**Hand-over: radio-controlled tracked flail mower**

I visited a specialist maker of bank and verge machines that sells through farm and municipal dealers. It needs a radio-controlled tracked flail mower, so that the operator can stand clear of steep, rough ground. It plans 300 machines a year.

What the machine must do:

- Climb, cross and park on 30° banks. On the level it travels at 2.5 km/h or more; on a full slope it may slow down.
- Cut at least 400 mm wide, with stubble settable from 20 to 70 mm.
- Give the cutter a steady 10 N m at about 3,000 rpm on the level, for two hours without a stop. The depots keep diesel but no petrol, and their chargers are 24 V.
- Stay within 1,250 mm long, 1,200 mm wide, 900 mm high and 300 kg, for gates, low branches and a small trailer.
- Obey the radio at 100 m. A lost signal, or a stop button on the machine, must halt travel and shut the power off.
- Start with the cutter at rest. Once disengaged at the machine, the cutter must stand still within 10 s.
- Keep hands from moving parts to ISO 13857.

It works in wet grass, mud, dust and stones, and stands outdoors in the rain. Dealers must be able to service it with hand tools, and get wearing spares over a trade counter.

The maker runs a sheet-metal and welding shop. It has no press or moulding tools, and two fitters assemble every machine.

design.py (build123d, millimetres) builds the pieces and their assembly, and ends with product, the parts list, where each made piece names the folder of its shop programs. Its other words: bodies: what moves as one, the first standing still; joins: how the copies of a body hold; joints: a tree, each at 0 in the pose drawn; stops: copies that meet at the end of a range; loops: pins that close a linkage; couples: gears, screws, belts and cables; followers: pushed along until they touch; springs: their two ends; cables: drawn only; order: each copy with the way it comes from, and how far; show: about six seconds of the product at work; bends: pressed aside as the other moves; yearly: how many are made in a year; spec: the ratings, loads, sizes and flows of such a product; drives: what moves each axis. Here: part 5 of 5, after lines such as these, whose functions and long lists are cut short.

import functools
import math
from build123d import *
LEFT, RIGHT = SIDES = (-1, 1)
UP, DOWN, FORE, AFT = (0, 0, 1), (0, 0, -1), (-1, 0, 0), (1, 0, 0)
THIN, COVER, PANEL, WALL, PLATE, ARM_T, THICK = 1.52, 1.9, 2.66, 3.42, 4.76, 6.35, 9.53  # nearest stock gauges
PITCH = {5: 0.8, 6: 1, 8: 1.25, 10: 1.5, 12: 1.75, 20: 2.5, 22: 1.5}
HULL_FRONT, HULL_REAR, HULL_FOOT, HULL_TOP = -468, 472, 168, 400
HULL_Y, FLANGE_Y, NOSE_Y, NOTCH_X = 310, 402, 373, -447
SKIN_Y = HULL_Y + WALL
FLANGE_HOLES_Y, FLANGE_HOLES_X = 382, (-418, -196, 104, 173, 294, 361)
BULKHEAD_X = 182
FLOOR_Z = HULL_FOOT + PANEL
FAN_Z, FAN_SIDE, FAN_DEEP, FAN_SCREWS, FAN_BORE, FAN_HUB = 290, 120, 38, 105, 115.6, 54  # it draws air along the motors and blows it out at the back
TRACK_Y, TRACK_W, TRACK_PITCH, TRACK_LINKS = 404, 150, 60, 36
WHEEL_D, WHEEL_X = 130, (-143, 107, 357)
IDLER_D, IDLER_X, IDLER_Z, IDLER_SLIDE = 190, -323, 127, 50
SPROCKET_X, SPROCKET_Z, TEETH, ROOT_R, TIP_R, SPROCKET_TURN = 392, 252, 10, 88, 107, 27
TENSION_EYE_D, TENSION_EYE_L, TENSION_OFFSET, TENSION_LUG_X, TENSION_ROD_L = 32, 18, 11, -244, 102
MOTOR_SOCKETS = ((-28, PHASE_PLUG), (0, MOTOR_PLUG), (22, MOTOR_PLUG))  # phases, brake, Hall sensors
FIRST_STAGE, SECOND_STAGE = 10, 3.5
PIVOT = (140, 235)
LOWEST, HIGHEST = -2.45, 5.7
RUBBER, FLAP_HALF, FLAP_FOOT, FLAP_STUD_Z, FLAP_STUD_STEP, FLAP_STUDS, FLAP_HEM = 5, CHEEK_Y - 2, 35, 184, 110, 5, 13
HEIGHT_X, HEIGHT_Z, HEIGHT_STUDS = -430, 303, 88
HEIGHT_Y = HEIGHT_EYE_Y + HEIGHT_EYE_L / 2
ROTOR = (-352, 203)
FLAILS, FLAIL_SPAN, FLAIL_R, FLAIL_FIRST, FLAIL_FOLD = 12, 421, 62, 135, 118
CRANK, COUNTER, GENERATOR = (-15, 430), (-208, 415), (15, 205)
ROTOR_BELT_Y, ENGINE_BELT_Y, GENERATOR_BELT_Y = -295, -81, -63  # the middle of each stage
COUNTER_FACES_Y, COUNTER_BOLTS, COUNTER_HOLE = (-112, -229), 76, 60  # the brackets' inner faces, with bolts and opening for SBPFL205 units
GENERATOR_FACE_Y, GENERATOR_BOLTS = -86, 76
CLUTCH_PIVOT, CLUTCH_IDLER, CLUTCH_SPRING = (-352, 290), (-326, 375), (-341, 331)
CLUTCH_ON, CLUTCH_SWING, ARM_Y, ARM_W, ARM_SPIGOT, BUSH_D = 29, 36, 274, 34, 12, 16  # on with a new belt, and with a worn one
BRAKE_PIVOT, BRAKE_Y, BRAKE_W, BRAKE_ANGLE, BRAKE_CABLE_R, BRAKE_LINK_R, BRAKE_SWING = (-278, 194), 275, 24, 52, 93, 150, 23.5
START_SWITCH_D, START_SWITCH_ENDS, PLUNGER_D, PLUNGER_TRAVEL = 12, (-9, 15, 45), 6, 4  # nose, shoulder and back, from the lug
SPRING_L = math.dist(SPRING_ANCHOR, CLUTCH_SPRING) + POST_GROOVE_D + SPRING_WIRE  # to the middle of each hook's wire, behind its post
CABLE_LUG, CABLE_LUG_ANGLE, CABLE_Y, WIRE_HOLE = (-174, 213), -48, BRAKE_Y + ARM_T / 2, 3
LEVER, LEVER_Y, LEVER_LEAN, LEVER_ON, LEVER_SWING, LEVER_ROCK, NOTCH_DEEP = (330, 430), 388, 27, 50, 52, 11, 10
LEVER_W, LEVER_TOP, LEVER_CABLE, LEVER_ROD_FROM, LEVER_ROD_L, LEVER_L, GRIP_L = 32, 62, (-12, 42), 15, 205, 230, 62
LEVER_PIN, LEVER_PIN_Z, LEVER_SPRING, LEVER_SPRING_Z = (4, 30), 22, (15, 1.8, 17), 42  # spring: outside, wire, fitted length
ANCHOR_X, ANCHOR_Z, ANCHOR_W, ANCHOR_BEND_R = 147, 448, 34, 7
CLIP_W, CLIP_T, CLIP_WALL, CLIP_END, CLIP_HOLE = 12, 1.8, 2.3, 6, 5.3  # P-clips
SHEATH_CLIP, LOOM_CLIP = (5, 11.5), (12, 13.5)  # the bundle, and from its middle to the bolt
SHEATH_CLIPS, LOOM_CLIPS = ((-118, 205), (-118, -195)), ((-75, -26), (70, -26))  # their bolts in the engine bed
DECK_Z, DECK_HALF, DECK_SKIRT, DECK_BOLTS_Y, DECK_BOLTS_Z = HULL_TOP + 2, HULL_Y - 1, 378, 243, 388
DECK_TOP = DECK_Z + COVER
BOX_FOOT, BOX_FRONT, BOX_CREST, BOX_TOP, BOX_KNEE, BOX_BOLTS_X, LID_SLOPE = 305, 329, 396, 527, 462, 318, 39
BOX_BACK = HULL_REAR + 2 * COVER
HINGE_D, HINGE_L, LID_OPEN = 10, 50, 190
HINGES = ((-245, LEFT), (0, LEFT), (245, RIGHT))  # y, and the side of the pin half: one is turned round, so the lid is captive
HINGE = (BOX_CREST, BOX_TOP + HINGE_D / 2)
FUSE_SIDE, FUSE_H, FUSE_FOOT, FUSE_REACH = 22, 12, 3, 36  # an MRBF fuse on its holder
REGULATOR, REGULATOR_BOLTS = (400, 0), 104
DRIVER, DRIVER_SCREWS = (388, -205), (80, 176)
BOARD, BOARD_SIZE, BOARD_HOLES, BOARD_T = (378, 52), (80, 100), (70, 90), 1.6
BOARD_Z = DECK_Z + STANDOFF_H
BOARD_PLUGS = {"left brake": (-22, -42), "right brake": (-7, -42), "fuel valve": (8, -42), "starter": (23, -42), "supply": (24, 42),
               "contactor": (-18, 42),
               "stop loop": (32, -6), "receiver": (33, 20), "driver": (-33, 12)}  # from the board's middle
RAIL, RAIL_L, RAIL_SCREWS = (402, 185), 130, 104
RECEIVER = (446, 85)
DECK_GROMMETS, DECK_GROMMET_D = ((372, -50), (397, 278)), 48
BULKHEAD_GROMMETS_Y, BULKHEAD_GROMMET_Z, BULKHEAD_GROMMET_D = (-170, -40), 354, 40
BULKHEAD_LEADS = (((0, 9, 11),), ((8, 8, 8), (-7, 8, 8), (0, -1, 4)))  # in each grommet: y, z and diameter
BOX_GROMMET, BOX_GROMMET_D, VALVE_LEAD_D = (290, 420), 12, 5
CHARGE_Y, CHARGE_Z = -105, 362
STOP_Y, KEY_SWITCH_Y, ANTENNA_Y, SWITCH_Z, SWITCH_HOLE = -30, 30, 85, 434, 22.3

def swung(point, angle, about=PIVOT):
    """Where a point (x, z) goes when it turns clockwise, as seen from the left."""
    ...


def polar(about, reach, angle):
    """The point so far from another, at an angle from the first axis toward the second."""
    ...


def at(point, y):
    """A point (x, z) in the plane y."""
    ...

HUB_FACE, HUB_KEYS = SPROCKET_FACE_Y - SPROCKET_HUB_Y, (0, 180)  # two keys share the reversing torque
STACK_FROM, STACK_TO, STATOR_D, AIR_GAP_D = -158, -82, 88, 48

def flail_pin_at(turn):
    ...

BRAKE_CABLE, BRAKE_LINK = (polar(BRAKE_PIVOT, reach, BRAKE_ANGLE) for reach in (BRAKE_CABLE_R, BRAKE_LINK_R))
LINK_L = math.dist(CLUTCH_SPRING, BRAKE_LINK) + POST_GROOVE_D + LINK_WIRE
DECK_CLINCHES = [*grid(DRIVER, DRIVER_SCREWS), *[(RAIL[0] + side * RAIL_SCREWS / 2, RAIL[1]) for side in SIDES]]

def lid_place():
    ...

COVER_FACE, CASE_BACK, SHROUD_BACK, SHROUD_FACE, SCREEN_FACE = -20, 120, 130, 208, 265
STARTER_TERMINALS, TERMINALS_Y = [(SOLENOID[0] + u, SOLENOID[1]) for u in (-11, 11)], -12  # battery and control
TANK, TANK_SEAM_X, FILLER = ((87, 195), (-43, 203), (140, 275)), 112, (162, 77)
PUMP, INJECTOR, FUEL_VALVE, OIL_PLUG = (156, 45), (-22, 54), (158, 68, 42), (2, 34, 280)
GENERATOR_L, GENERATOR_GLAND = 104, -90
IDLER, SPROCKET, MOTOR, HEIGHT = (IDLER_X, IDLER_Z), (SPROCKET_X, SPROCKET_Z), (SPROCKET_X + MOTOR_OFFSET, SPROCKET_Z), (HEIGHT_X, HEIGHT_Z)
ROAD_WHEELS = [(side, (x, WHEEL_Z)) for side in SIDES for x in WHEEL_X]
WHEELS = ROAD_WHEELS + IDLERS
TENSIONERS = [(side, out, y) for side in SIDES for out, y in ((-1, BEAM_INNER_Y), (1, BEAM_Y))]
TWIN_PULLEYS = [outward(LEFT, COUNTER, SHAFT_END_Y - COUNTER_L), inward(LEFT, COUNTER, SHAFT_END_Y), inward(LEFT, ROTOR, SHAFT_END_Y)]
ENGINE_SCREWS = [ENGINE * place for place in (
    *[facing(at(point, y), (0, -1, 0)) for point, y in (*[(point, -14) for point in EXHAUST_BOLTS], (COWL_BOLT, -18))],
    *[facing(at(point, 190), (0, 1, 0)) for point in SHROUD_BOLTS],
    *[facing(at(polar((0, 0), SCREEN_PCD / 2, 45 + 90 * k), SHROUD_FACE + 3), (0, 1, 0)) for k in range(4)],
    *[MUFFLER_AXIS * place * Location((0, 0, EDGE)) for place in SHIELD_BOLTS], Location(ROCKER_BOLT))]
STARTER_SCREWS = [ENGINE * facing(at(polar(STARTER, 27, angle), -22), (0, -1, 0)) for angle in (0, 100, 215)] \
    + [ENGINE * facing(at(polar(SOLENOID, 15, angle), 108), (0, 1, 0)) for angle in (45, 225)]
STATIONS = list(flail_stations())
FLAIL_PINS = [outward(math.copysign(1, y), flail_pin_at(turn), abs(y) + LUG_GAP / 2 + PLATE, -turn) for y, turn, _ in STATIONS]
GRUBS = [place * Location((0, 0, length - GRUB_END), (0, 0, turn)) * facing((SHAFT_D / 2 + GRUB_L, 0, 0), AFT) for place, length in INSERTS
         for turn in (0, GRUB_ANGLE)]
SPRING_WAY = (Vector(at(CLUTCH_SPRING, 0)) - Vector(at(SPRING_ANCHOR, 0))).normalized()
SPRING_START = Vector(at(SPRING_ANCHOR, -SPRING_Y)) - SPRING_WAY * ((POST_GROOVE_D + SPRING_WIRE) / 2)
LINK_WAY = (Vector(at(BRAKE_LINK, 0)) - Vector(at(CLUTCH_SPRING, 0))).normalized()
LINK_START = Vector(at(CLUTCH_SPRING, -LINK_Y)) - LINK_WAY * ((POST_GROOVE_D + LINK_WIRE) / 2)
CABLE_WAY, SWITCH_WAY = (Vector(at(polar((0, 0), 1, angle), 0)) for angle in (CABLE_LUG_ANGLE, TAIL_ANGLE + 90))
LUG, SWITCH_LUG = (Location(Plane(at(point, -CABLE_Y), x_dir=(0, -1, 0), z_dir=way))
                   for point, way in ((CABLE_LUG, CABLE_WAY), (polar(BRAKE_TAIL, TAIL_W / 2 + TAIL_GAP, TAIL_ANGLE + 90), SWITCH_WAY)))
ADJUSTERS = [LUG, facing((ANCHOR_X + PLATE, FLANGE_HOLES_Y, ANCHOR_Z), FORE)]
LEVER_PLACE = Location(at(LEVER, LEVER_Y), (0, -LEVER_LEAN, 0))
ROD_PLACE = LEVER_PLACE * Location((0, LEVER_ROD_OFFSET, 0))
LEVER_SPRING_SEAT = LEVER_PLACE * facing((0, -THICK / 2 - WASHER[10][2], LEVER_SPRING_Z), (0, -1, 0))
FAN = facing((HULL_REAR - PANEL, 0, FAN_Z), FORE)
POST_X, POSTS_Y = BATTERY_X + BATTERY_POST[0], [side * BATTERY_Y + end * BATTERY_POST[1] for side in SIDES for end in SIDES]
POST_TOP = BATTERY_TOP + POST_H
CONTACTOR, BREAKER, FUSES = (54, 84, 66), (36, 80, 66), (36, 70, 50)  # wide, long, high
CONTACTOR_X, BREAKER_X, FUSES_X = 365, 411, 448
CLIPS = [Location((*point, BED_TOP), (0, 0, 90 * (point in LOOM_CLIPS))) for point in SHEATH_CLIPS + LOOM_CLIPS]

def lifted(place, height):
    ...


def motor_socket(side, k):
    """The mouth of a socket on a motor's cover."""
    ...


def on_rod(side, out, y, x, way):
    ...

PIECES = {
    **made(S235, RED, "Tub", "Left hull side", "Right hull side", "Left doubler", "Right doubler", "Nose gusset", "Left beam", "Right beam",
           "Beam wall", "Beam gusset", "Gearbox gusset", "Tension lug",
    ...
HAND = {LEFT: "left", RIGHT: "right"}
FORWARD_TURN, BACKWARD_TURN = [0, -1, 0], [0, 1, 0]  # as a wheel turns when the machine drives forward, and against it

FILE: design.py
def nth(k, *names, per=1):
    """The copies of the k-th set, counted from 0, where each set has per copies of every name."""
    return [f"{name}-{k * per + n + 1}" for name in names for n in range(per)]


def of_side(side, *names, per=1):
    return nth(side > 0, *names, per=per)


def copy_of(side, name):
    return of_side(side, name)[0]


def first(*names, per=1):
    return nth(0, *names, per=per)


def joined(how, base, copies):
    return [[copy, base, how] for copy in copies]


def hinge(name, on, point, axis=FORWARD_TURN, **more):
    return {"name": name, "type": "hinge", "on": on, "moves": name, "at": list(point), "axis": list(axis), **more}


def slide(name, on, point, axis, travel, **more):
    return {**hinge(name, on, point, axis, range=list(travel), **more), "type": "slide"}


def wheel_name(k):
    side, point = WHEELS[k]
    return f"{HAND[side]} idler" if point == IDLER else f"{HAND[side]} wheel {k % len(WHEEL_X) + 1}"


def wheel_hub(k):
    return f"Road wheel-{k + 1}" if k < len(ROAD_WHEELS) else f"Idler hub-{k + 1 - len(ROAD_WHEELS)}"


def handed(side, name):
    return f"{HAND[side].title()} {name}-1"


ENGINE_PARTS = first("Crankcase", "Engine back plate", "Fan shroud", "Air screen", "Fuel tank", "Fuel cap", "Muffler", "Air cleaner",
                     "Starter motor", "Solenoid cap", "Cylinder cowl",
                     "Injection pipe", "Decompressor", "Fuel valve", "Oil plug", "Dipstick") \
    + first("Engine screw", per=len(ENGINE_SCREWS)) + first("Starter screw", per=len(STARTER_SCREWS))
CLUTCH_GUARD_BOLTS, CLUTCH_GUARD_NUTS = ["Guard bolt-6", "Guard bolt-7"], nth(1, "Guard clinch nut", per=2)
BRACKET_GUSSETS = nth(1, "Beam gusset", per=2)
BODIES = {
    "hull": first("Tub"),
    "cutter frame": ENGINE_PARTS + first("Hood", "Engine bed", "Generator bracket", "Generator case", "Generator belt", "Clutch guard", "Guard skirt",
                                         "Arm post", "Brake post", "Spring post", "Clutch spring", "Cable lug", "Switch lug", "Start switch",
                                         "Cable adjuster", "Belt guard", "Guard stay", "Guard nut", "Upper keeper", "Lower keeper", "Belt shelf",
                                         "Rear flap", "Flap strip") + BRACKET_GUSSETS
    + first("Cheek", "Countershaft bracket", "Pivot boss", "Height plate", "Height boss", "Height shim", "Height sleeve", "Slot washer",
            "Sleeve washer", "Sheath clip", "Loom clip", "Backing plate", "Rotor bearing housing", "Countershaft bearing housing", "Adjuster nut",
            "Arm washer", "Arm bolt", "Start switch nut", "Shelf bolt", "Engine belt", "Rotor belt", "Guard lug", per=2) + CLUTCH_GUARD_BOLTS
    + first("Weld stud", "Stud washer", "Stud nut", "Countershaft bearing bolt", "Countershaft bearing nut", "Generator washer", "Generator bolt",
            "Engine washer", "Engine bolt", "Clip washer", "Clip bolt", "Clip nut", "Guard clinch nut", per=4)
    + first("Rotor bearing bolt", per=6) + first("Rotor bearing nut", per=8) + first("Guard bolt", per=3) + first("Flap stud", "Flap washer", "Flap nut", per=FLAP_STUDS),
    "crankshaft": first("Crankshaft", "Engine pulley", "Engine key") + ["Set screw-2"],
    "countershaft": first("Countershaft", "Countershaft bolt") + nth(2, "End washer")
    + first("Countershaft bearing ring", "Twin pulley", "Pulley key", "Twin set screw", per=2) + nth(1, "Grub screw", per=4),
    "rotor": first("Rotor tube", "Drive stub", "Idle stub") + first("Rotor bearing ring", "Balance weight", per=2) + first("Grub screw", per=4)
    + nth(2, "Twin pulley", "Pulley key", "Twin set screw") + first("Flail lug", per=2 * FLAILS) + first("Flail pin", "Flail washer", "Flail split pin", per=FLAILS),
    "generator": first("Generator rotor", "Pulley", "Set screw") + nth(3, "Pulley key"),
    "clutch arm": first("Clutch arm", "Arm hub", "Roller spacer", "Roller bearing inner ring", "Roller bolt", "Roller nut", "Link spring") + ["Spring post-2"],
    "brake arm": first("Brake arm", "Link post", "Brake shoe", "Shoe screw") + ["Arm hub-2"],
    "switch plunger": first("Start switch plunger"),
    "fan": first("Fan rotor"),
    "clutch roller": first("Clutch roller", "Roller bearing outer ring", "Roller circlip"),
    "clutch lever": first("Lever plate", "Lever pin", "Fork washer", "Lever spring"),
    "lever rod": first("Lever rod", "Lever grip", "Spring washer", "Spring screw"),
    "lid": first("Lid") + first("Hinge cap half", per=len(HINGES)),
    **{f"knife {k + 1}": nth(k, "Knife") for k in range(2 * FLAILS)},
    **{wheel_name(k): [wheel_hub(k)] + nth(k, "Wheel bearing outer ring", "Circlip", per=2) for k in range(len(WHEELS))},
}
JOINS = [  # welds are MAG fillets made in a jig; the studs are arc stud welded
    *joined("weld", "Tub-1", first("Left hull side", "Right hull side", "Battery tray") + first("Pivot lug", per=4)),
    *joined("weld", "Hood-1", first("Cheek", "Countershaft bracket", per=2) + first("Flap stud", per=FLAP_STUDS)),
    *joined("weld", "Engine bed-1", first("Cheek", per=2) + first("Generator bracket") + BRACKET_GUSSETS),
    *joined("weld", "Generator bracket-1", BRACKET_GUSSETS),
    *joined("weld", "Cheek-1", first("Cable lug", "Switch lug", "Spring post", "Arm post", "Brake post", "Lower keeper") + first("Guard lug", per=2)),
    ["Arm hub-1", "Clutch arm-1", "weld"], ["Arm hub-2", "Brake arm-1", "weld"],
    ["Guard skirt-1", "Clutch guard-1", "weld"],  # stitched from outside, clear of the roller
    ["Upper keeper-1", "Countershaft bracket-2", "weld"], ["Link post-1", "Brake arm-1", "weld"], ["Gutter-1", "Box shell-1", "weld"],
    *joined("weld", "Rotor tube-1", first("Drive stub", "Idle stub") + first("Balance weight", per=2) + first("Flail lug", per=2 * FLAILS)),
    *joined("weld", "Box front-1", first("Box shell", "Gutter") + first("Hinge pin half", per=len(HINGES))),
    *joined("weld", "Lid-1", first("Hinge cap half", per=len(HINGES))),
    ["Spring post-2", "Clutch arm-1", "weld"], ["Lever pin-1", "Lever plate-1", "press"], ["Lever grip-1", "Lever rod-1", "press"],
    ["Fork washer-1", "Lever plate-1", "weld"],
    ["Roller bearing outer ring-1", "Clutch roller-1", "press"], ["Roller circlip-1", "Clutch roller-1", "snap"],
    ["Magnet tab-1", "Box shell-1", "weld"], ["Lid magnet-1", "Magnet tab-1", "glue"],
    ["Receiver-1", "Deck-1", "glue"],  # on a pad of adhesive foam
    *[[ring, wheel_hub(k), "press"] for k in range(len(WHEELS)) for ring in nth(k, "Wheel bearing outer ring", per=2)],
    *[[clip, wheel_hub(k), "snap"] for k in range(len(WHEELS)) for clip in nth(k, "Circlip", per=2)],
    *[[*nth(k, "Centring ring", "Bearing spacer"), "press"] for k in range(len(WHEELS))],
    *[[*nth(k, "Terminal boot"), f"Battery-{k // 2 + 1}", "press"] for k in range(3)], ["Fuse cover-1", "Battery fuse-1", "press"],
    *joined("press", "Engine bed-1", first("Guard clinch nut", per=2)),
    *[[nut, lug, "press"] for nut, lug in zip(CLUTCH_GUARD_NUTS, first("Guard lug", per=2))],
    *[[f"Tension rod-{k}", f"Tension eye-{k}", "weld"] for k in range(1, 5)],
    *joined("press", "Tub-1", [f"Deck clinch nut-{k}" for k in (1, 2, 3, 4, 7, 8)]),
    *joined("press", "Deck rail-1", nth(2, "Deck clinch nut", per=2)),
    *joined("press", "Deck-1", first("Switchgear clinch nut", per=len(DECK_CLINCHES)) + first("Standoff", per=4)),
    *joined("snap", "DIN rail-1", first("Contactor", "Breaker", "Fuse block")),
    *joined("snap", "Deck-1", first("Deck grommet", per=2)), *joined("snap", "Tub-1", first("Generator grommet", "Starter grommet")),
    ["Box grommet-1", "Box front-1", "snap"],
    # medium thread locker on what turns or shakes in a tapped hole
    ["Countershaft bolt-1", "Countershaft-1", "glue"], ["Arm bolt-1", "Arm post-1", "glue"], ["Set screw-2", "Engine pulley-1", "glue"],
    ["Arm bolt-2", "Brake post-1", "glue"], ["Shoe screw-1", "Brake arm-1", "glue"], ["Spring screw-1", "Lever rod-1", "glue"],
    *[[*nth(k, "Guard bolt", "Guard clinch nut"), "glue"] for k in range(2)], *[[*nth(k, "Gearbox bolt", "Gearbox nut"), "glue"] for k in range(8)],
    *joined("glue", "Crankcase-1", first("Engine bolt", per=4)), *joined("glue", "Generator case-1", first("Generator bolt", per=4)),
    *[[*nth(k, "Twin set screw", "Twin pulley"), "glue"] for k in range(len(TWIN_PULLEYS))], ["Set screw-1", "Pulley-1", "glue"],
    *[[bolt, nut, "glue"] for bolt, nut in zip(CLUTCH_GUARD_BOLTS, CLUTCH_GUARD_NUTS)],
    *[[screw, insert, "glue"] for k, insert in enumerate(first("Rotor bearing ring", "Countershaft bearing ring", per=2))
      for screw in nth(k, "Grub screw", per=2)],
]
UNCLAMPED = {f"{hand} clamp bolt": 180 for hand in HAND.values()}
JOINTS = [
    # two eye screws set the cutter frame's height; then a bolt on each side clamps it to the hull
    hinge("cutter frame", "hull", at(PIVOT, 0), BACKWARD_TURN, range=[LOWEST, HIGHEST], after=UNCLAMPED,
          holds_by=first("Height shim", "Left hull side")),
    hinge("crankshaft", "cutter frame", at(CRANK, 0)),
    hinge("countershaft", "cutter frame", at(COUNTER, sum(COUNTER_FACES_Y) / 2)),
    hinge("generator", "cutter frame", at(GENERATOR, GENERATOR_FACE_Y)),
    hinge("rotor", "cutter frame", at(ROTOR, 0)),
    *[hinge(f"knife {2 * k + 1 + (side > 0)}", "rotor", at(flail_pin_at(turn), y + side * PLATE / 2), BACKWARD_TURN, slack=True)
      for k, (y, turn, _) in enumerate(STATIONS) for side in SIDES],
    hinge("brake arm", "cutter frame", at(BRAKE_PIVOT, -CABLE_Y), BACKWARD_TURN, range=[0, BRAKE_SWING]),
    slide("switch plunger", "cutter frame", SWITCH_LUG.position, -SWITCH_WAY, (0, PLUNGER_TRAVEL)),
    # the link spring pulls the clutch arm along until the belt stops it, so that spring works between 166 and 195 mm, at 325 N or less;
    # with the arm jammed at off it bears 530 N, and takes no set
    hinge("clutch arm", "cutter frame", at(CLUTCH_PIVOT, -ARM_Y - ARM_T / 2), BACKWARD_TURN, range=[0, CLUTCH_SWING],
          after={"lever rod": LEVER_ROCK, "clutch lever": LEVER_ON}),
    hinge("clutch roller", "clutch arm", at(CLUTCH_IDLER, ROTOR_BELT_Y)),
    hinge("clutch lever", "hull", at(LEVER, LEVER_Y), BACKWARD_TURN, range=[0, LEVER_SWING], after={"lever rod": LEVER_ROCK},
          holds_by=first("Lever rod", "Lever gate")),
    hinge("lever rod", "clutch lever", lifted(ROD_PLACE, LEVER_PIN_Z).position, -LEVER_PLACE.x_axis.direction, range=[0, LEVER_ROCK]),
    hinge("fan", "hull", FAN.position, AFT),
    hinge("lid", "hull", at(HINGE, 0), range=[0, LID_OPEN], holds_by="hand"),  # a magnet keeps it shut, and its weight open
]
STOPS = [{"joint": "cutter frame", "at": LOWEST, "between": first("Cheek", "Cross tube")},
         {"joint": "cutter frame", "at": HIGHEST, "between": first("Height sleeve", "Left hull side")},
         {"joint": "brake arm", "at": 0, "between": ["Brake shoe-1", "Twin pulley-3"]},
         {"joint": "lever rod", "at": 0, "between": first("Lever rod", "Fork washer")},
         {"joint": "lid", "at": 0, "between": first("Lid", "Box shell")}]
COUPLES = [
    *[{"follows": "countershaft", "drive": "crankshaft", "between": ["Twin pulley-1", "Engine pulley-1"], "belt": copy} for copy in first("Engine belt", per=2)],
    {"follows": "generator", "drive": "crankshaft", "between": ["Pulley-1", "Engine pulley-1"], "belt": "Generator belt-1"},
    # the rotor belts only grip with the clutch in
    *[{"follows": "rotor", "drive": "countershaft", "between": ["Twin pulley-3", "Twin pulley-2"], "belt": copy} for copy in first("Rotor belt", per=2)],
    {"follows": "brake arm", "drive": "clutch lever", "ratio": BRAKE_SWING / LEVER_SWING, "cable": True},
]
# Sold as 9 hp, the diesel gives 4 kW at 3000 rpm, and 14 N m at most. All three stages run 1:1. On the level the tracks ask 1.3 N m of it
# through the generator, which leaves the rotor its 10; on a full slope they ask 5.6, and the machine mows at half the pace
DRIVES = [{"joint": "crankshaft", "by": first("Crankcase", "Crankshaft"), "rated": 12.7, "peak": 14, "speed": 3600 * 6}]
LOOPS = []
HEIGHT_TRAVEL = [[b - a for a, b in zip(HEIGHT, swung(HEIGHT, angle))] for angle in (LOWEST, HIGHEST)]
NUT_TURNS = 360 * IDLER_SLIDE / PITCH[10]

for side in SIDES:
    hand, idler, one = HAND[side], len(ROAD_WHEELS) + (side > 0), functools.partial(copy_of, side)
    nuts = [f"{hand} {where} tension nut" for where in ("inner", "outer")]
    BODIES[f"{hand} idler"].append(one("Idler disc"))
    BODIES.update({
        f"{hand} sprocket": of_side(side, "Reducer output", "Sprocket hub", "Sprocket", "End washer", "Hub bolt")
        + of_side(side, "Sprocket key", per=2) + of_side(side, "Sprocket bolt", per=4),
        f"{hand} carrier": [one("Reducer carrier")],
        f"{hand} motor": [one("Motor rotor")],
        f"{hand} tensioner": [one("Idler axle")] + nth(idler, "Bearing spacer", "Centring ring", "Axle lock nut")
        + nth(idler, "Wheel bearing inner ring", per=2) + of_side(side, "Idler sleeve", "Tension eye", "Tension rod", "Tension jam nut", per=2),
        **{name: [nut] for name, nut in zip(nuts, of_side(side, "Tension nut", per=2))},
        f"{hand} clamp bolt": [one("Sleeve bolt")],
        f"{hand} height washer": [one("Height washer")],
        f"{hand} height screw": of_side(side, "Height eye", "Height rod"),
        f"{hand} height nut": [one("Height nut")],
    })
    JOINS += [
        *joined("weld", handed(side, "hull side"), [handed(side, "beam"), handed(side, "doubler"),
                                                    "Deck rail-1"] + of_side(side, "Nose gusset", "Beam gusset", "Gearbox gusset")),
        *joined("weld", handed(side, "beam"), of_side(side, "Beam wall", "Beam gusset", "Gearbox gusset") + of_side(side, "Tension lug", per=2)[1:]),
        *joined("weld", one("Beam wall"), first("Cross tube", per=2) + of_side(side, "Tension lug", per=2)[:1]),
        *joined("weld", handed(side, "hull side"), of_side(side, "Gearbox nut", per=4)),
        *joined("press", one("Motor cover"), of_side(side, "Phase plug") + of_side(side, "Motor plug", per=2)),
        [one("Hub bolt"), one("Reducer output"), "glue"], *joined("glue", one("Sprocket hub"), of_side(side, "Sprocket bolt", per=4)),
        *joined("weld", one("Cheek"), [one("Pivot boss")] + of_side(side, "Weld stud", per=2)),
        *[[one(a), one(b), "weld"] for a, b in (("Idler disc", "Idler hub"), ("Height boss", "Height plate"), ("Height rod", "Height eye"))],
    ]
    top = (HEIGHT_X, side * HEIGHT_Y, HULL_TOP)
    JOINTS += [
        hinge(f"{hand} sprocket", "hull", at(SPROCKET, side * TRACK_Y)),
        hinge(f"{hand} carrier", "hull", at(MOTOR, side * HULL_Y)),
        hinge(f"{hand} motor", "hull", at(MOTOR, side * (SKIN_Y + STACK_TO))),
        slide(f"{hand} tensioner", "hull", at(IDLER, side * TRACK_Y), AFT, (0, IDLER_SLIDE), after={name: NUT_TURNS for name in nuts},
              holds_by=of_side(side, "Tension nut", "Tension lug", per=2)[1::2]),
        *[{**hinge(name, f"{hand} tensioner", on_rod(*where, TENSION_LUG_X, FORE).position, FORE, range=[0, NUT_TURNS], pitch=PITCH[10]),
           "type": "screw"}
          for name, where in zip(nuts, TENSIONERS[2 * (side > 0):])],
        {**hinge(f"{hand} clamp bolt", "cutter frame", at(HEIGHT, side * HEIGHT_Y), (0, side, 0), range=[0, 180], pitch=PITCH[12]), "type": "screw"},
        # the eye screw leans a little as the frame swings, and its washer stays put
        slide(f"{hand} height washer", "hull", top, AFT, [x for x, _ in HEIGHT_TRAVEL]),
        slide(f"{hand} height screw", f"{hand} height washer", top, UP, [z for _, z in HEIGHT_TRAVEL]),
        hinge(f"{hand} height nut", f"{hand} height washer", top, DOWN, lifts_off=True),
    ]
    LOOPS.append({"between": [f"{hand} height screw", "cutter frame"], "at": at(HEIGHT, side * HEIGHT_Y), "axis": BACKWARD_TURN})
    STOPS += [{"joint": f"{hand} tensioner", "at": IDLER_SLIDE, "between": [of_side(side, "Idler sleeve", per=2)[1], handed(side, "beam")]},
              # with the jam nuts backed off, the idler slides on out of its open slots
              {"joint": f"{hand} tensioner", "at": 0, "between": of_side(side, "Tension jam nut", "Tension lug", per=2)[1::2]}]
    COUPLES += [
        {"follows": f"{hand} carrier", "drive": f"{hand} sprocket", "ratio": -SECOND_STAGE,
         "between": of_side(side, "Reducer carrier", "Reducer output"), "unit": True},
        {"follows": f"{hand} motor", "drive": f"{hand} carrier", "ratio": FIRST_STAGE, "between": of_side(side, "Motor rotor", "Reducer carrier"),
         "unit": True},
        # it is the nut, turned by a spanner, that moves the screw
        {"follows": f"{hand} height nut", "drive": f"{hand} height screw", "ratio": 360 / PITCH[10],
         "between": of_side(side, "Height nut", "Height rod")},
    ]
    # 2.4 N m through 35:1 at 92 % is 77 N m, and a 30 degree slope asks 66; 3.1 km/h loaded, 4.1 light on the generator's 28 V
    DRIVES.append({"joint": f"{hand} sprocket", "by": of_side(side, "Motor stator", "Motor rotor"), "rated": 77, "peak": 190, "speed": 686,
                   "brake": True})

for k, (side, point) in enumerate(WHEELS):
    JOINTS.append(hinge(wheel_name(k), f"{HAND[side]} tensioner" if point == IDLER else "hull", at(point, side * TRACK_Y)))
    COUPLES.append({"follows": wheel_name(k), "drive": f"{HAND[side]} sprocket", "belt": copy_of(side, "Track"),
                    "between": (of_side(side, "Idler disc") if point == IDLER else [wheel_hub(k)]) + of_side(side, "Sprocket")})


# ---------------------------------------------------------------- order of assembly

def put(copies, way=None, travel=0, **more):
    return {"put": copies, **({"from": list(way), "travel": travel} if way else {}), **more}


def in_turn(way, travel, *copies):
    """One step for each copy or list of copies, all from one side."""
    return [put(copy if isinstance(copy, list) else [copy], way, travel) for copy in copies]


def group(name, steps, way, travel, **more):
    return [{"group": name, "steps": steps}, put([f"@{name}"], way, travel, **more)]


def out_of(side):
    return 0, side, 0


def hull_steps():
    """The weldment, with its clinch nuts. The beam walls are welded against gauges."""
    steps = [put(first("Tub")), put(first("Deck clinch nut", per=2), AFT, 10), put(nth(1, "Deck clinch nut", per=2), FORE, 10),
             put(nth(3, "Deck clinch nut", per=2), DOWN, 10),
             put(first("Battery tray"), UP, 250), put(first("Pivot lug", per=4), FORE, 40)]
    for side in SIDES:
        lugs = of_side(side, "Tension lug", per=2)
        wall = [put([handed(side, "hull side")]), put(of_side(side, "Gearbox nut", per=4), out_of(-side), 10)]
        steps += group(f"{HAND[side]} wall", wall, out_of(side), 60) + in_turn(DOWN, 130, handed(side, "beam"), of_side(side, "Beam wall"))
        steps += in_turn(out_of(side), 180, [handed(side, "doubler")] + of_side(side, "Nose gusset", "Beam gusset", "Gearbox gusset"),
                         lugs[1]) + in_turn(DOWN, 90, lugs[0])
    rail = [put(first("Deck rail")), put(nth(2, "Deck clinch nut", per=2), DOWN, 20)]
    return steps + in_turn(DOWN, 90, first("Cross tube", per=2)) + group("deck rail", rail, UP, 40)


def wheel_steps(k):
    side, point = WHEELS[k]
    out, back = out_of(side), out_of(-side)
    clips, rings = nth(k, "Circlip", per=2), [nth(2 * k + end, "Wheel bearing outer ring", "Wheel bearing inner ring") for end in (0, 1)]
    spacers = of_side(side, "Idler sleeve", per=2) if point == IDLER else nth(k, "Wall spacer", per=2)
    wheel = [put([wheel_hub(k)])] + in_turn(back, 70, *of_side(side, "Idler disc")) * (point == IDLER)
    wheel += in_turn(back, 30, clips[0], rings[0], spacers[0])
    wheel += group(f"{wheel_name(k)} spacer", [put(nth(k, "Bearing spacer")), put(nth(k, "Centring ring"), out, 40)], out, 90)
    wheel += in_turn(out, 30, clips[1], rings[1], spacers[1])
    lock = in_turn(out, 30, nth(k, "Axle lock nut"))
    if point != IDLER:
        return group(wheel_name(k), wheel, DOWN, 110) + in_turn(back, 170, nth(k, "Wheel axle")) + lock
    for n, way in enumerate((back, out), 2 * (side > 0)):
        wheel += group(f"tension screw {n + 1}", [put(nth(n, "Tension eye"))] + in_turn(AFT, 100, nth(n, "Tension rod"), nth(n, "Tension nut")), way, 20)
    wheel += in_turn(back, 210, of_side(side, "Idler axle")) + lock
    return group(wheel_name(k), wheel, FORE, 160) + in_turn(AFT, 40, of_side(side, "Tension jam nut", per=2))


def drive_steps(side):
    out = out_of(side)
    gearmotor = of_side(side, "Reducer case", "Reducer output", "Inner output bearing", "Output bearing", "Output seal", "Reducer carrier",
                        "Motor rotor", "Motor stator", "Motor case", "Hall sensor board", "Motor brake", "Motor cover")
    return [put(gearmotor + of_side(side, "Motor bearing", per=2), out, 260), put(of_side(side, "Gearbox bolt", per=4), out, 80),
            put(of_side(side, "Phase plug") + of_side(side, "Motor plug", per=2), path=[[0, -10 * side, 0], [30, 0, 0], [0, 0, 180]]),
            *[put([key], at(polar((0, 0), 1, SPROCKET_TURN + turn), 0), 10) for key, turn in zip(of_side(side, "Sprocket key", per=2), HUB_KEYS)],
            *in_turn(out, 40, of_side(side, "Sprocket hub")), put(of_side(side, "Sprocket"), path=[[0, 6 * side, 0], [0, 0, 200]]),
            *in_turn(out, 30, of_side(side, "Sprocket bolt", per=4), of_side(side, "End washer"), of_side(side, "Hub bolt")),
            put(of_side(side, "Track"), in_place="wound")]


def pulley_steps(k, way):
    """The twin pulleys, and after them the generator's."""
    pulley, screw = nth(k, "Twin pulley", "Twin set screw") if k < len(TWIN_PULLEYS) else first("Pulley", "Set screw")
    return [put(nth(k, "Pulley key"), AFT, 10), put([pulley], way, 28), put([screw], AFT, 32)]


def rotor_steps():
    left, right = out_of(LEFT), out_of(RIGHT)
    steps = [put(first("Rotor tube")), put(first("Drive stub"), left, 20), put(first("Idle stub"), right, 20)]
    ways = [(-math.sin(math.radians(turn)), 0, -math.cos(math.radians(turn))) for _, turn, _ in STATIONS]
    steps += [put(nth(k, "Flail lug", per=2), way, 40) for k, way in enumerate(ways)]
    for k, (y, _, _) in enumerate(STATIONS):
        steps += in_turn(ways[k], 40, *nth(k, "Knife", per=2))
        head, tip = (left, right) if y < 0 else (right, left)
        steps += [put(nth(k, "Flail pin"), head, 31), put(nth(k, "Flail washer"), tip, 12),
                  put(nth(k, "Flail split pin"), FLAIL_PINS[k].x_axis.direction, 25)]
    steps += [put([weight], -Vector(way), 15) for weight, way in zip(first("Balance weight", per=2), (ways[0], ways[-1]))]
    return steps + [put(of_side(side, "Backing plate"), out_of(side), 80) for side in SIDES]

def cutter_steps():
    """The swinging frame with all that it carries."""
    left, right = out_of(LEFT), out_of(RIGHT)
    steps = [put(first("Hood")), put(first("Cheek"), left, 40), put(first("Engine bed"), right, 520), put(nth(1, "Cheek"), right, 40),
             put(first("Countershaft bracket", per=2), UP, 60), put(first("Generator bracket"), DOWN, 60), put(BRACKET_GUSSETS, DOWN, 160),
             put(first("Cable lug", "Switch lug", "Spring post", "Arm post", "Brake post", "Upper keeper", "Lower keeper"), left, 20),
             put(first("Guard lug", per=2), left, 20), put(first("Guard clinch nut", per=2), DOWN, 15),
             *[put([nut], way, 15) for nut, way in zip(CLUTCH_GUARD_NUTS, (DOWN, AFT))],
             *in_turn(AFT, 30, first("Flap stud", per=FLAP_STUDS), *first("Flap strip", "Rear flap"), first("Flap washer", per=FLAP_STUDS),
                      first("Flap nut", per=FLAP_STUDS))]
    for side in SIDES:
        out = out_of(side)
        steps += in_turn(out, 45, of_side(side, "Pivot boss") + of_side(side, "Weld stud", per=2))
        steps += group(f"{HAND[side]} height bracket", [put(of_side(side, "Height plate")), put(of_side(side, "Height boss"), out, 15)], out, 30)
        steps += in_turn(out, 20, of_side(side, "Stud washer", per=2), of_side(side, "Stud nut", per=2))
    steps += in_turn(UP, 20, first("Sheath clip", "Loom clip", per=2), first("Clip washer", per=4),
                     first("Clip bolt", per=4)) + in_turn(DOWN, 50, first("Clip nut", per=4))
    steps += group("rotor", rotor_steps(), DOWN, 330)
    for side in SIDES:
        steps += [put(of_side(side, "Rotor bearing housing", "Rotor bearing ring"), out_of(side), 60),
                  *[put(nth(2 * (side > 0) + (end > 0), "Rotor bearing nut", per=2), path=[[90 * end, 0, 0], [0, 0, -220]]) for end in SIDES]]
    bolts = first("Rotor bearing bolt", per=6)
    steps += in_turn(left, 45, "Belt shelf-1", bolts[:2] + first("Shelf bolt", per=2)) + in_turn(right, 40, bolts[2:])
    units = [nth(k, "Countershaft bearing housing", "Countershaft bearing ring") for k in (0, 1)]
    steps += [put(units[0], left, 10), put(units[1], right, 10), put(first("Countershaft"), left, 250)]
    steps += [put([f"Grub screw-{k + 1}"], place.z_axis.direction, 12) for k, place in enumerate(GRUBS)] + pulley_steps(2, left)
    steps += [put(first("Guard stay"), right, 20), *[put(nth(k, "Countershaft bearing bolt", per=2), right, 30) for k in (0, 1)],
              *[put(nth(k, "Countershaft bearing nut", per=2), left, 20) for k in (0, 1)]]
    steps += pulley_steps(0, right) + pulley_steps(1, left) + in_turn(right, 25, "End washer-3", "Countershaft bolt-1")
    steps += [put(first("Generator case", "Generator rotor"), path=[[0, -36, 0], [0, 0, -200]]),
              *in_turn(right, 25, first("Generator washer", per=4), first("Generator bolt", per=4))] + pulley_steps(3, right)
    steps += [put(ENGINE_PARTS + first("Crankshaft"), UP, 100)] + in_turn(DOWN, 30, first("Engine washer", per=4), first("Engine bolt", per=4))
    steps += [put(first("Engine key"), AFT, 10), put(first("Engine pulley"), left, 60), put(nth(1, "Set screw"), AFT, 15)]
    roller = [put(first("Clutch roller")), put(first("Roller bearing outer ring", "Roller bearing inner ring"), right, 18),
              put(first("Roller circlip"), right, 10)]
    arm = [put(first("Clutch arm")), put(nth(1, "Spring post") + first("Arm hub"), right, 10), put(first("Roller spacer"), left, 10),
           *group("clutch roller", roller, left, 20), put(first("Roller bolt"), left, 45), put(first("Roller nut"), right, 12)]
    brake = [put(first("Brake arm")), put(first("Link post") + nth(1, "Arm hub"), right, 10), *in_turn(left, 35, *first("Brake shoe", "Shoe screw"))]
    steps += [put(first("Start switch nut"), SWITCH_WAY, 10), put(first("Start switch", "Start switch plunger"), SWITCH_WAY, 30),
              put(nth(1, "Start switch nut"), -SWITCH_WAY, 20)]
    steps += group("brake arm", brake, left, 50, turn={"at": at(BRAKE_PIVOT, 0), "axis": BACKWARD_TURN, "angle": BRAKE_SWING / 2})
    steps += group("clutch arm", arm, left, 30)
    # the arms, not yet bolted, are drawn out a little on their pivots to let the hooks over the posts' caps
    steps += [put(first("Link spring"), UP, 220), put(first("Clutch spring"), left, 15)]
    steps += in_turn(left, 20, first("Arm washer", per=2), first("Arm bolt", per=2))
    steps += [put(first("Adjuster nut"), CABLE_WAY, 10), put(first("Cable adjuster"), CABLE_WAY, 35),
              put(nth(1, "Adjuster nut"), -CABLE_WAY, 20)]
    # belts, like the tracks, are endless and are laid over their wheels
    steps += [put([belt], in_place="wound") for belt in first("Generator belt") + first("Engine belt", "Rotor belt", per=2)]
    return steps + [put(first("Belt guard"), UP, 40), put(first("Guard bolt", per=3), UP, 20), put(first("Guard nut"), DOWN, 15)]


def hanging_steps(side):
    """The cutter frame's pivot pin, height screw and clamp bolt."""
    out = out_of(side)
    screw = [put(of_side(side, "Height eye")), put(of_side(side, "Height rod"), UP, 10)]
    return [put(of_side(side, "Pivot pin"), out_of(-side), 65), put(of_side(side, "Pivot washer"), out, 15),
            put(of_side(side, "Pivot split pin"), AFT, 25),
            put(of_side(side, "Height shim"), UP, 130), put(of_side(side, "Slot washer"), out, 20),
            *group(f"{HAND[side]} height screw", screw, DOWN, 50),
            *in_turn(out, 60, *of_side(side, "Height sleeve", "Sleeve washer", "Sleeve bolt")),
            *in_turn(UP, 45, *of_side(side, "Height washer", "Height nut"))]


def clutch_guard_steps():
    guard = [put(first("Clutch guard")), put(first("Guard skirt"), out_of(LEFT), 10)]
    return group("clutch guard", guard, UP, 150) + [put([bolt], way, 20) for bolt, way in zip(CLUTCH_GUARD_BOLTS, (UP, FORE))]


def electric_steps():
    clinched = first("Switchgear clinch nut", per=len(DECK_CLINCHES)) + first("Standoff", per=4)
    deck = [put(first("Deck")), put(clinched, DOWN, 15),
            *in_turn(UP, 20, first("Deck grommet", per=2) + first("Motor driver", "DIN rail", "Control board", "Receiver"),
                     first("Switchgear screw", per=len(DECK_CLINCHES)) + first("Board screw", per=4), *first("Contactor", "Breaker", "Fuse block"))]
    # the box is welded and coated with its lid on; magnet, grommet, switches and antenna go in afterwards, with the lid open
    box = [put(first("Box front")), put(first("Gutter"), DOWN, 20), put(first("Box shell"), AFT, 160), put(first("Magnet tab"), path=[[-6, 0, 0], [0, 0, 60]]),
           put(first("Lid magnet"), UP, 20),
           put(first("Box grommet"), FORE, 10), put(first("Hinge pin half", "Hinge cap half", per=len(HINGES)), UP, 15),
           put(first("Lid"), path=[list(lid_place().x_axis.direction * 6), [0, 0, 60]])]
    for unit in ("Stop button", "Key switch"):
        box[-1:-1] = [put(first(unit), AFT, 20), *in_turn(FORE, 20, *first(f"{unit} nut", f"{unit} contacts"))]
    box[-1:-1] = [put(first("Antenna"), AFT, 20), put(first("Antenna nut"), FORE, 20)]
    steps = [put(first("Generator grommet", "Starter grommet", "Charging socket"), path=[[-16, 0, 0], [0, 0, 80]]),
             put(first("Charging socket nut"), path=[[15, 0, 0], [0, 0, 80]])]
    steps[:0] = in_turn(UP, 250, first("Battery", per=2))
    steps += in_turn(UP, 250, first("Regulator", "Clamp bar", "Battery fuse") + first("Terminal washer", per=3),
                     first("Clamp bolt", "Terminal bolt",
                           per=3) + first("Fuse bolt") + nth(3, "Deck bolt", per=2)) + in_turn(DOWN, 15, first("Clamp nut", per=3))
    steps += in_turn(UP, 60, first("Terminal boot", per=3) + first("Fuse cover"))
    steps += [put(first("Fan frame", "Fan rotor"), UP, 180), put(first("Fan screw", per=4), AFT, 20)]
    steps += group("deck", deck, UP, 40) + group("box", box, UP, 100) + [put(first("Battery cover"), path=[[-8, 0, 0], [0, 0, 60]])]
    return steps + [put(first("Deck bolt", per=2), FORE, 15), put(nth(1, "Deck bolt", per=2), AFT, 15), put(nth(2, "Deck bolt", per=2), UP, 15)]


def lever_steps():
    right = out_of(RIGHT)
    return [*in_turn(UP, 25, first("Lever gate", "Cable anchor", "Pulley shield"), first("Gate bolt", per=3) + ["Guard bolt-4", "Guard bolt-5"]),
            put(first("Gate nut", per=3) + ["Guard nut-2", "Guard nut-3"], DOWN, 15),
            put(first("Lever bush"), right, 60), *group("fork", [put(first("Lever plate")), put(first("Fork washer"), out_of(LEFT), 10)], right, 60),
            *in_turn(right, 60, *first("Lever washer", "Lever bolt")), put(first("Lever nut"), out_of(LEFT), 15),
            *in_turn(LEVER_WAY, 90, *first("Lever rod", "Lever grip")), put(first("Lever pin"), LEVER_PLACE.x_axis.direction, 35),
            *in_turn(FORE, 60, *first("Lever spring", "Spring washer")), put(first("Spring screw"), out_of(LEFT), 40),
            put(nth(2, "Adjuster nut"), FORE, 10), put(nth(1, "Cable adjuster"), FORE, 35), put(nth(3, "Adjuster nut"), AFT, 20)]


LEVER_WAY = (-math.sin(math.radians(LEVER_LEAN)), 0, math.cos(math.radians(LEVER_LEAN)))
ORDER = [*hull_steps(), *[step for k in range(len(WHEELS)) for step in wheel_steps(k)], *drive_steps(LEFT), *drive_steps(RIGHT),
         *group("cutter", cutter_steps(), UP, 400), *hanging_steps(LEFT), *hanging_steps(RIGHT), *clutch_guard_steps(), *electric_steps(),
         *lever_steps()]


# ---------------------------------------------------------------- wiring

# Rails
#   24 V battery, 150 A terminal fuse: two 12 V blocks in series. It feeds the starter (90 A for seconds) and the two-pole 100 A breaker.
#     The generator's regulator (28 V, 55 A, fuse 80 A) and the charging socket (fuse 15 A) charge it at the breaker's battery side.
#   24 V bus behind the breaker: the contactor passes it to the driver. With the breaker off, drives and controls are dead and the fuel is cut.
#   24 V control, from the bus: fuse 10 A in the block and again on the board, through the key switch. Its coil branch runs through the stop button and the receiver's stop relay.
#   5 V, 1 A converter on the board: processor and receiver.
# Loads and inputs
#   Track motors, 39 A rated and 97 A for a second: one driver channel each, a 3 x 6 mm2 phase cable and a five-core Hall cable.
#     The phases have a 50 A plug of their own. Hall sensors and brake use different ways of their two small plugs, so a swap does no harm.
#     The driver's supply is limited to a mean of 50 A, so a 30 degree slope is climbed at 2.2 km/h on the generator alone.
#   Brakes 0.8 A each, contactor coil 0.3 A, fuel valve 0.5 A: low-side outputs of the board, a two-core cable each.
#   Starter solenoid 4 A: a high-side output and one core, through the start switch, which is shut only with the clutch out and the rotor braked;
#     it returns through the engine's earth cable.
#   Tub fan 0.3 A: from the key switch, a two-core cable.
#   Stop button: opens the coil branch, so the contactor drops, the brakes close and the fuel is cut. The board senses the branch.
#   Receiver: a coaxial lead to the antenna; four channels and the stop relay's two cores to the board, whose tracks put it in series with the button. Driver: speed, direction and enable from the board, speed pulses back; its fan is its own.
LEFTWARD, RIGHTWARD = out_of(LEFT), out_of(RIGHT)
PLUS, MINUS, SHEATH = "red rubber", "black rubber", "#303236 rubber"


def cable(d, finish, *stops):
    """Stops are points, or (point, direction); a body's name among them carries the stops after it."""
    body, marks = "hull", []
    for stop in stops:
        if isinstance(stop, str):
            body = stop
        else:
            marks.append((body, Vector(stop[0]), Vector(stop[1])) if len(stop) == 2 else (body, Vector(stop), None))
    through = []
    for k, (body, point, way) in enumerate(marks):
        if way is None:
            way = (point - marks[max(k - 1, 0)][1]).normalized() + (marks[k + 1][1] - point).normalized()
        through.append([body, list(point), list(way.normalized())])
    return {"d": d, "finish": finish, "through": through}


def plug(name, way=UP):
    return (BOARD[0] + BOARD_PLUGS[name][0], BOARD[1] + BOARD_PLUGS[name][1], BOARD_Z + BOARD_T), way


def driver_terminal(x, z, way=RIGHTWARD):
    return (DRIVER[0] + x, DRIVER[1] + 76, DECK_TOP + z), way


def rail_terminal(unit, x, end, pole, way):
    """A terminal of a unit on the rail: end is its left or right face, pole its front or rear half."""
    return (x + pole * unit[0] / 4, RAIL[1] + end * unit[1] / 2, DECK_TOP + 0.5 * unit[2]), way


def top_terminal(unit, x, end, pole, way=DOWN):
    """A terminal screw on top of a unit on the rail."""
    return (x + pole * unit[0] / 4, RAIL[1] + end * (unit[1] / 2 - 8), DECK_TOP + 0.7 * unit[2]), way


def through_deck(k, x, y, way=DOWN):
    return (DECK_GROMMETS[k][0] + x, DECK_GROMMETS[k][1] + y, DECK_Z), way


def through_bulkhead(k, lead, way=AFT):
    y, z, _ = BULKHEAD_LEADS[k][lead]
    return (BULKHEAD_X, BULKHEAD_GROMMETS_Y[k] + y, BULKHEAD_GROMMET_Z + z), way


def through_clip(k, across, way):
    """Both ends of a P-clip's loop, so far off its middle."""
    d, reach = SHEATH_CLIP if k < len(SHEATH_CLIPS) else LOOM_CLIP
    middle = (CLIPS[k] * Location((across - reach, 0, d / 2 + CLIP_WALL))).position
    return [(middle + Vector(way) * (end * CLIP_W / 2), way) for end in SIDES]


def motor_plug_end(side, k):
    _, (_, length, _) = MOTOR_SOCKETS[k]
    return lifted(motor_socket(side, k), -length).position, out_of(side)


def on_engine(x, y, z):
    return CRANK[0] + x, y, CRANK[1] + z


def post(k, way, aside=0):
    return (POST_X + aside, POSTS_Y[k], POST_TOP + 4), way


def fuse_stud(end, way):
    return (POST_X + 5, POSTS_Y[-1] - FUSE_REACH + 4.5 * end, POST_TOP + FUSE_FOOT + FUSE_H + 3), way


def start_switch_lead(end, way):
    return (SWITCH_LUG * Location((4.5 * end, 0, START_SWITCH_ENDS[2]))).position, SWITCH_WAY * way


LEVER_EYE = (LEVER_PLACE * Location(at(LEVER_CABLE, 0))).position
SHEATH_ENDS = [lifted(place, PLATE / 2 + 30).position for place in ADJUSTERS]
CLUTCH_RUN = [(SHEATH_ENDS[1], FORE), (50, 345, 438), (-20, 292, 385), "cutter frame", (-105, 272, 312), *through_clip(0, 0, LEFTWARD),
              (-146, 90, 291), (-144, -90, 291),
              *through_clip(1, 0, LEFTWARD), (-116, -248, 299), (-84, -CABLE_Y, 280),
              (-70, -CABLE_Y, 218), (-106, -CABLE_Y, 174), (SHEATH_ENDS[0], -CABLE_WAY)]
CABLES = [
    # battery and bus, 16 mm2
    cable(8, PLUS, post(1, RIGHTWARD), post(2, RIGHTWARD)),
    cable(8, PLUS, fuse_stud(1, AFT), (308, 230, 366), (352, 272, 346), (388, 286, 365), through_deck(1, 6, 11, UP), (409, 264, 434),
          rail_terminal(BREAKER, BREAKER_X, RIGHT, -1, LEFTWARD)),
    cable(8, MINUS, post(0, RIGHTWARD, 4.5), (278, -196, 358), (340, -160, 345), (408, -80, 335), (412, 150, 335), (416, 245, 355), through_deck(1, 15, -2, UP), (415, 256, 431),
          rail_terminal(BREAKER, BREAKER_X, RIGHT, 1, LEFTWARD)),
    cable(8, PLUS, rail_terminal(BREAKER, BREAKER_X, LEFT, -1, LEFTWARD), ((376, 119, 437), FORE),
          rail_terminal(CONTACTOR, CONTACTOR_X, LEFT, -1, RIGHTWARD)),
    cable(8, PLUS, rail_terminal(CONTACTOR, CONTACTOR_X, RIGHT, -1, RIGHTWARD), ((350, 258, 468), UP), ((350, 225, 500), LEFTWARD), (372, 60, 495),
          (402, -60, 462), driver_terminal(20, 34, LEFTWARD)),
    cable(8, MINUS, rail_terminal(BREAKER, BREAKER_X, LEFT, 1, LEFTWARD), (422, 60, 462), (422, -50, 462), driver_terminal(38, 34, LEFTWARD)),
    # starter, earth and generator
    cable(8, PLUS, "cutter frame", (on_engine(*at(STARTER_TERMINALS[0], TERMINALS_Y)), LEFTWARD), ((-181, -43, 525), DOWN), (-157, -34, 401),
          (-134, -41, 312), *through_clip(2, 2, AFT), *through_clip(3, 2, AFT), (125, -36, 335),
          "hull", through_bulkhead(1, 0), (243, -13, 376), (299, 34, 369), (312, 160, 372), (300, 198, 372),
          fuse_stud(-1, FORE)),
    cable(8, MINUS, "cutter frame", (on_engine(96, COVER_FACE - 9, -112), LEFTWARD), (101, -58, 327), (138, -52, 357), "hull", through_bulkhead(1, 1),
          (236, -55, 370), (246, -137, 361), post(0, LEFTWARD, -4.5)),
    cable(11, SHEATH, "cutter frame", ((GENERATOR[0] + 72, GENERATOR_FACE_Y + GENERATOR_GLAND, GENERATOR[1]), AFT), ((133, -181, 255), UP),
          ((122, -172, 319), UP), "hull", through_bulkhead(0, 0), (232, -165, 372),
          (295, -110, 345), (292, -40, 261), ((292, -25, 226), DOWN), ((REGULATOR[0] - 62, -22, FLOOR_Z + 13), AFT)),
    # regulator, charging socket, and the fuse block's links to the breaker's battery side: 10 mm2 but for the socket's 2 x 2.5
    cable(6, PLUS, ((REGULATOR[0] - 62, 26, FLOOR_Z + 13), FORE), ((300, 32, 222), UP), (298, 66, 290), (338, 186, 332), (374, 260, 356),
          through_deck(1, -2, 1, UP), (414, 266, 448), rail_terminal(FUSES, FUSES_X, RIGHT, -1, LEFTWARD)),
    cable(6, MINUS, ((REGULATOR[0] - 62, 18, FLOOR_Z + 13), FORE), ((300, 20, 221), UP), (301, 54, 289), (345, 178, 332), (376, 248, 354),
          through_deck(1, -4, -9, UP), (412, 269, 457), rail_terminal(FUSES, FUSES_X, RIGHT, 0, LEFTWARD)),
    cable(8, SHEATH, ((BULKHEAD_X + 13, CHARGE_Y, CHARGE_Z), AFT), (232, -100, 374), (320, -20, 377), (350, 200, 372), (372, 275, 368),
          through_deck(1, -12, 7, UP), (416, 283, 443), (450, 260, 440),
          rail_terminal(FUSES, FUSES_X, RIGHT, 1, LEFTWARD)),
    cable(6, PLUS, top_terminal(FUSES, FUSES_X, RIGHT, -1, UP), ((421, 226, 476), FORE), top_terminal(BREAKER, BREAKER_X, RIGHT, -1)),
    cable(6, MINUS, top_terminal(FUSES, FUSES_X, RIGHT, 1, UP), ((438, 213, 473), FORE), top_terminal(BREAKER, BREAKER_X, RIGHT, 1)),
    # the control way's links from the breaker's bus side, 2.5 mm2
    cable(4, PLUS, rail_terminal(FUSES, FUSES_X, LEFT, -1, LEFTWARD), (443, 119, 448), (416, 116, 476), top_terminal(BREAKER, BREAKER_X, LEFT, -1)),
    cable(4, MINUS, rail_terminal(FUSES, FUSES_X, LEFT, 0, LEFTWARD), (430, 104, 441), (423, 121, 488), top_terminal(BREAKER, BREAKER_X, LEFT, 1)),
    # track motors: phases, Hall sensors, brakes
    cable(11, "orange rubber", driver_terminal(-36, 38), (352, -74, 444), through_deck(0, -10, 8), (344, -22, 334), ((327, -13, 292), DOWN),
          motor_plug_end(LEFT, 0)),
    cable(11, "orange rubber", driver_terminal(-20, 38), (383, -64, 442), through_deck(0, 3, 8), (354, -10, 325), (328, 14, 270), motor_plug_end(RIGHT, 0)),
    cable(5, SHEATH, driver_terminal(-6, 20), (372, -79, 431), through_deck(0, 10, -12), (378, -38, 310), ((374, -34, 280), DOWN), motor_plug_end(LEFT, 2)),
    cable(5, SHEATH, driver_terminal(2, 20), (385, -82, 426), through_deck(0, 15, -5), (384, -20, 310), (376, 27, 262), motor_plug_end(RIGHT, 2)),
    cable(4, SHEATH, plug("left brake"), (366, -6, 440), (347, -50, 432), through_deck(0, -16, -6), (354, -44, 310), ((352, -38, 276), DOWN),
          motor_plug_end(LEFT, 1)),
    cable(4, SHEATH, plug("right brake"), (367, -14, 450), (362, -56, 445), through_deck(0, -9, -12), (371, -14, 326), (355, 27, 261),
          motor_plug_end(RIGHT, 1)),
    # engine controls
    cable(VALVE_LEAD_D, SHEATH, plug("fuel valve"), (375, 26, 462), (344, 143, 485), (344, 233, 483), (366, 279, 435),
          ((BOX_FRONT + COVER, *BOX_GROMMET), FORE), (271, 298, 420), (195, 313, 408),
          "cutter frame", (150, 256, 420), (147, 160, 458), (on_engine(FUEL_VALVE[0], FUEL_VALVE[1] + 46, FUEL_VALVE[2]), LEFTWARD)),
    cable(4, PLUS, plug("starter"), (397, -12, 439), (367, -50, 443), through_deck(0, 3, -5), (348, -50, 369), (235, -41, 370),
          through_bulkhead(1, 2, FORE), "cutter frame", (132, -47, 314),
          *through_clip(3, -4, FORE), *through_clip(2, -4, FORE), (-120, -52, 303), (-148, -90, 303), (-152, -200, 295),
          (-130, -243, 303), (-119, -265, 276), (-122, -262, 210), (-160, -263, 173), start_switch_lead(-1, -1)),
    cable(4, PLUS, "cutter frame", start_switch_lead(1, 1), (-174, -276, 178), (-146, -262, 190), (-129, -262, 222), (-126, -265, 276),
          (-137, -245, 303), (-158, -200, 295), (-158, -100, 302), (-154, -56, 340), (-151, -46, 399), ((-158, -36, 530), UP),
          (on_engine(*at(STARTER_TERMINALS[1], TERMINALS_Y)), RIGHTWARD)),
    # inside the box
    cable(5, SHEATH, rail_terminal(FUSES, FUSES_X, LEFT, 1, LEFTWARD), (455, 131, 430), (414, 70, 444), (411, 44, 442),
          ((BOX_BACK - 45, KEY_SWITCH_Y + 5, SWITCH_Z), AFT)),
    cable(5, SHEATH, ((BOX_BACK - 45, KEY_SWITCH_Y - 5, SWITCH_Z + 6), FORE), (380, 42, 474), (369, 66, 462), plug("supply", DOWN)),
    cable(4, SHEATH, ((BOX_BACK - 45, KEY_SWITCH_Y - 5, SWITCH_Z - 4), FORE), (400, -14, 428), through_deck(0, 15, 6), (402, -28, 378),
          (426, -6, 374), ((HULL_REAR - PANEL - FAN_DEEP + 2.5, 0, FAN_Z + FAN_SIDE / 2), DOWN)),
    cable(5, SHEATH, plug("stop loop"), (408, 22, 446), (404, -12, 442), ((BOX_BACK - 45, STOP_Y, SWITCH_Z), AFT)),
    cable(4, SHEATH, plug("contactor"), (376, 115, 444), rail_terminal(CONTACTOR, CONTACTOR_X, LEFT, 1, RIGHTWARD)),
    cable(5, "grey rubber", plug("receiver"), (427, 74, 436), ((RECEIVER[0], RECEIVER[1] - 10, DECK_TOP + 15), DOWN)),
    cable(3, MINUS, ((RECEIVER[0], RECEIVER[1] + 18, DECK_TOP + 19), UP), (447, 96, 438), ((BOX_BACK - 13, ANTENNA_Y, SWITCH_Z + 4), AFT)),
    cable(5, "grey rubber", plug("driver"), (343, 35, 446), (342, -70, 440), driver_terminal(-45, 20, LEFTWARD)),
    # clutch wire, hooked through lever plate and brake arm, and its sheath
    cable(2, "steel", "clutch lever", (LEVER_EYE + (0, 6, 0), LEFTWARD), (LEVER_EYE + (0, -4.5, 0), LEFTWARD),
          (LEVER_EYE + (-8, -12.5, -1), Vector(SHEATH_ENDS[1]) - LEVER_EYE), "hull", ((ANCHOR_X + 20, FLANGE_HOLES_Y, ANCHOR_Z), FORE), *CLUTCH_RUN,
          (lifted(LUG, -16).position, -CABLE_WAY), "brake arm", (Vector(at(BRAKE_CABLE, 7.5 - BRAKE_Y)) + CABLE_WAY * 8, -CABLE_WAY),
          (at(BRAKE_CABLE, -0.5 - BRAKE_Y), LEFTWARD), (at(BRAKE_CABLE, -BRAKE_Y - ARM_T - 2), LEFTWARD)),
    cable(5, MINUS, *CLUTCH_RUN),
    # fuel feed and leak-off hoses
    cable(8, MINUS, "cutter frame", (on_engine(150, 150, TANK[2][0] - 16), DOWN), (on_engine(159, 100, 73)),
          (on_engine(FUEL_VALVE[0], 96, FUEL_VALVE[2] + 16), DOWN)),
    cable(6, MINUS, "cutter frame", (on_engine(186, 20, TANK[2][1] - 2), (1, 0, 0.4)), (on_engine(228, 6, 239)), (on_engine(199, 36, 149)),
          (on_engine(180, 43, 92)), (on_engine(168, 50, 62), DOWN)),
]

KNIVES_OUT = {f"knife {2 * k + n}": turn - hang for k, (_, turn, hang) in enumerate(STATIONS) for n in (1, 2)}
SHOW = [
    {"move": UNCLAMPED, "seconds": 0.2},
    {"move": {"cutter frame": HIGHEST}, "seconds": 0.7},
    {"move": {"cutter frame": 0}, "seconds": 0.6},
    {"move": {**dict.fromkeys(UNCLAMPED, 0), "lever rod": LEVER_ROCK}, "seconds": 0.2},
    {"move": {"clutch lever": LEVER_SWING, "clutch arm": CLUTCH_ON, **KNIVES_OUT}, "seconds": 0.7},
    {"move": {"lever rod": 0, "clutch lever": LEVER_ON, "crankshaft": 180}, "seconds": 0.3, "steady": True},
    {"move": {"left sprocket": 360, "right sprocket": 360, "crankshaft": 1440}, "seconds": 1.6, "steady": True},
    {"move": {"left sprocket": 180, "right sprocket": 540, "crankshaft": 2160}, "seconds": 0.9, "steady": True},
    {"move": {"left sprocket": 360, "right sprocket": 720, "crankshaft": 2880}, "seconds": 0.9, "steady": True},
]

product = {
    "name": "Radio-controlled tracked flail mower",
    "yearly": 300,
    "pieces": PIECES,
    "bodies": BODIES,
    "joins": JOINS,
    "joints": JOINTS,
    "stops": STOPS,
    "loops": LOOPS,
    "couples": COUPLES,
    "followers": [{"joint": "switch plunger", "between": first("Start switch plunger", "Brake arm"), "toward": 1}],
    "drives": DRIVES,
    "bends": [[copy, "Clutch roller-1"] for copy in first("Rotor belt", per=2)],
    "springs": [{"copy": "Clutch spring-1", "from": ["cutter frame", list(SPRING_START)],
                 "to": ["clutch arm", list(SPRING_START + SPRING_WAY * SPRING_L)]},
                {"copy": "Link spring-1", "from": ["clutch arm", list(LINK_START)], "to": ["brake arm", list(LINK_START + LINK_WAY * LINK_L)]},
                {"copy": "Lever spring-1", "from": ["clutch lever", list(LEVER_SPRING_SEAT.position)],
                 "to": ["lever rod", list(lifted(LEVER_SPRING_SEAT, LEVER_SPRING[2]).position)]}],
    "cables": CABLES,
    "order": ORDER,
    "show": SHOW,
    "spec": {"size": [1100, 980, 750], "grams": 240000, "volts": 24,
             "work": [{"drive": "crankshaft", "by": "motor", "out": "rotor", "travel": 360, "newtons": 10000, "rated": 12700},
                      {"drive": "crankshaft", "by": "motor", "out": "generator", "travel": 360, "newtons": 5600, "rated": 12700}],
             "loads": [{"joint": f"{HAND[side]} sprocket", "newton_metres": 77} for side in SIDES]
             + [{"joint": "rotor", "newton_metres": 17.5}, {"joint": "generator", "newton_metres": 5.6}]},
}
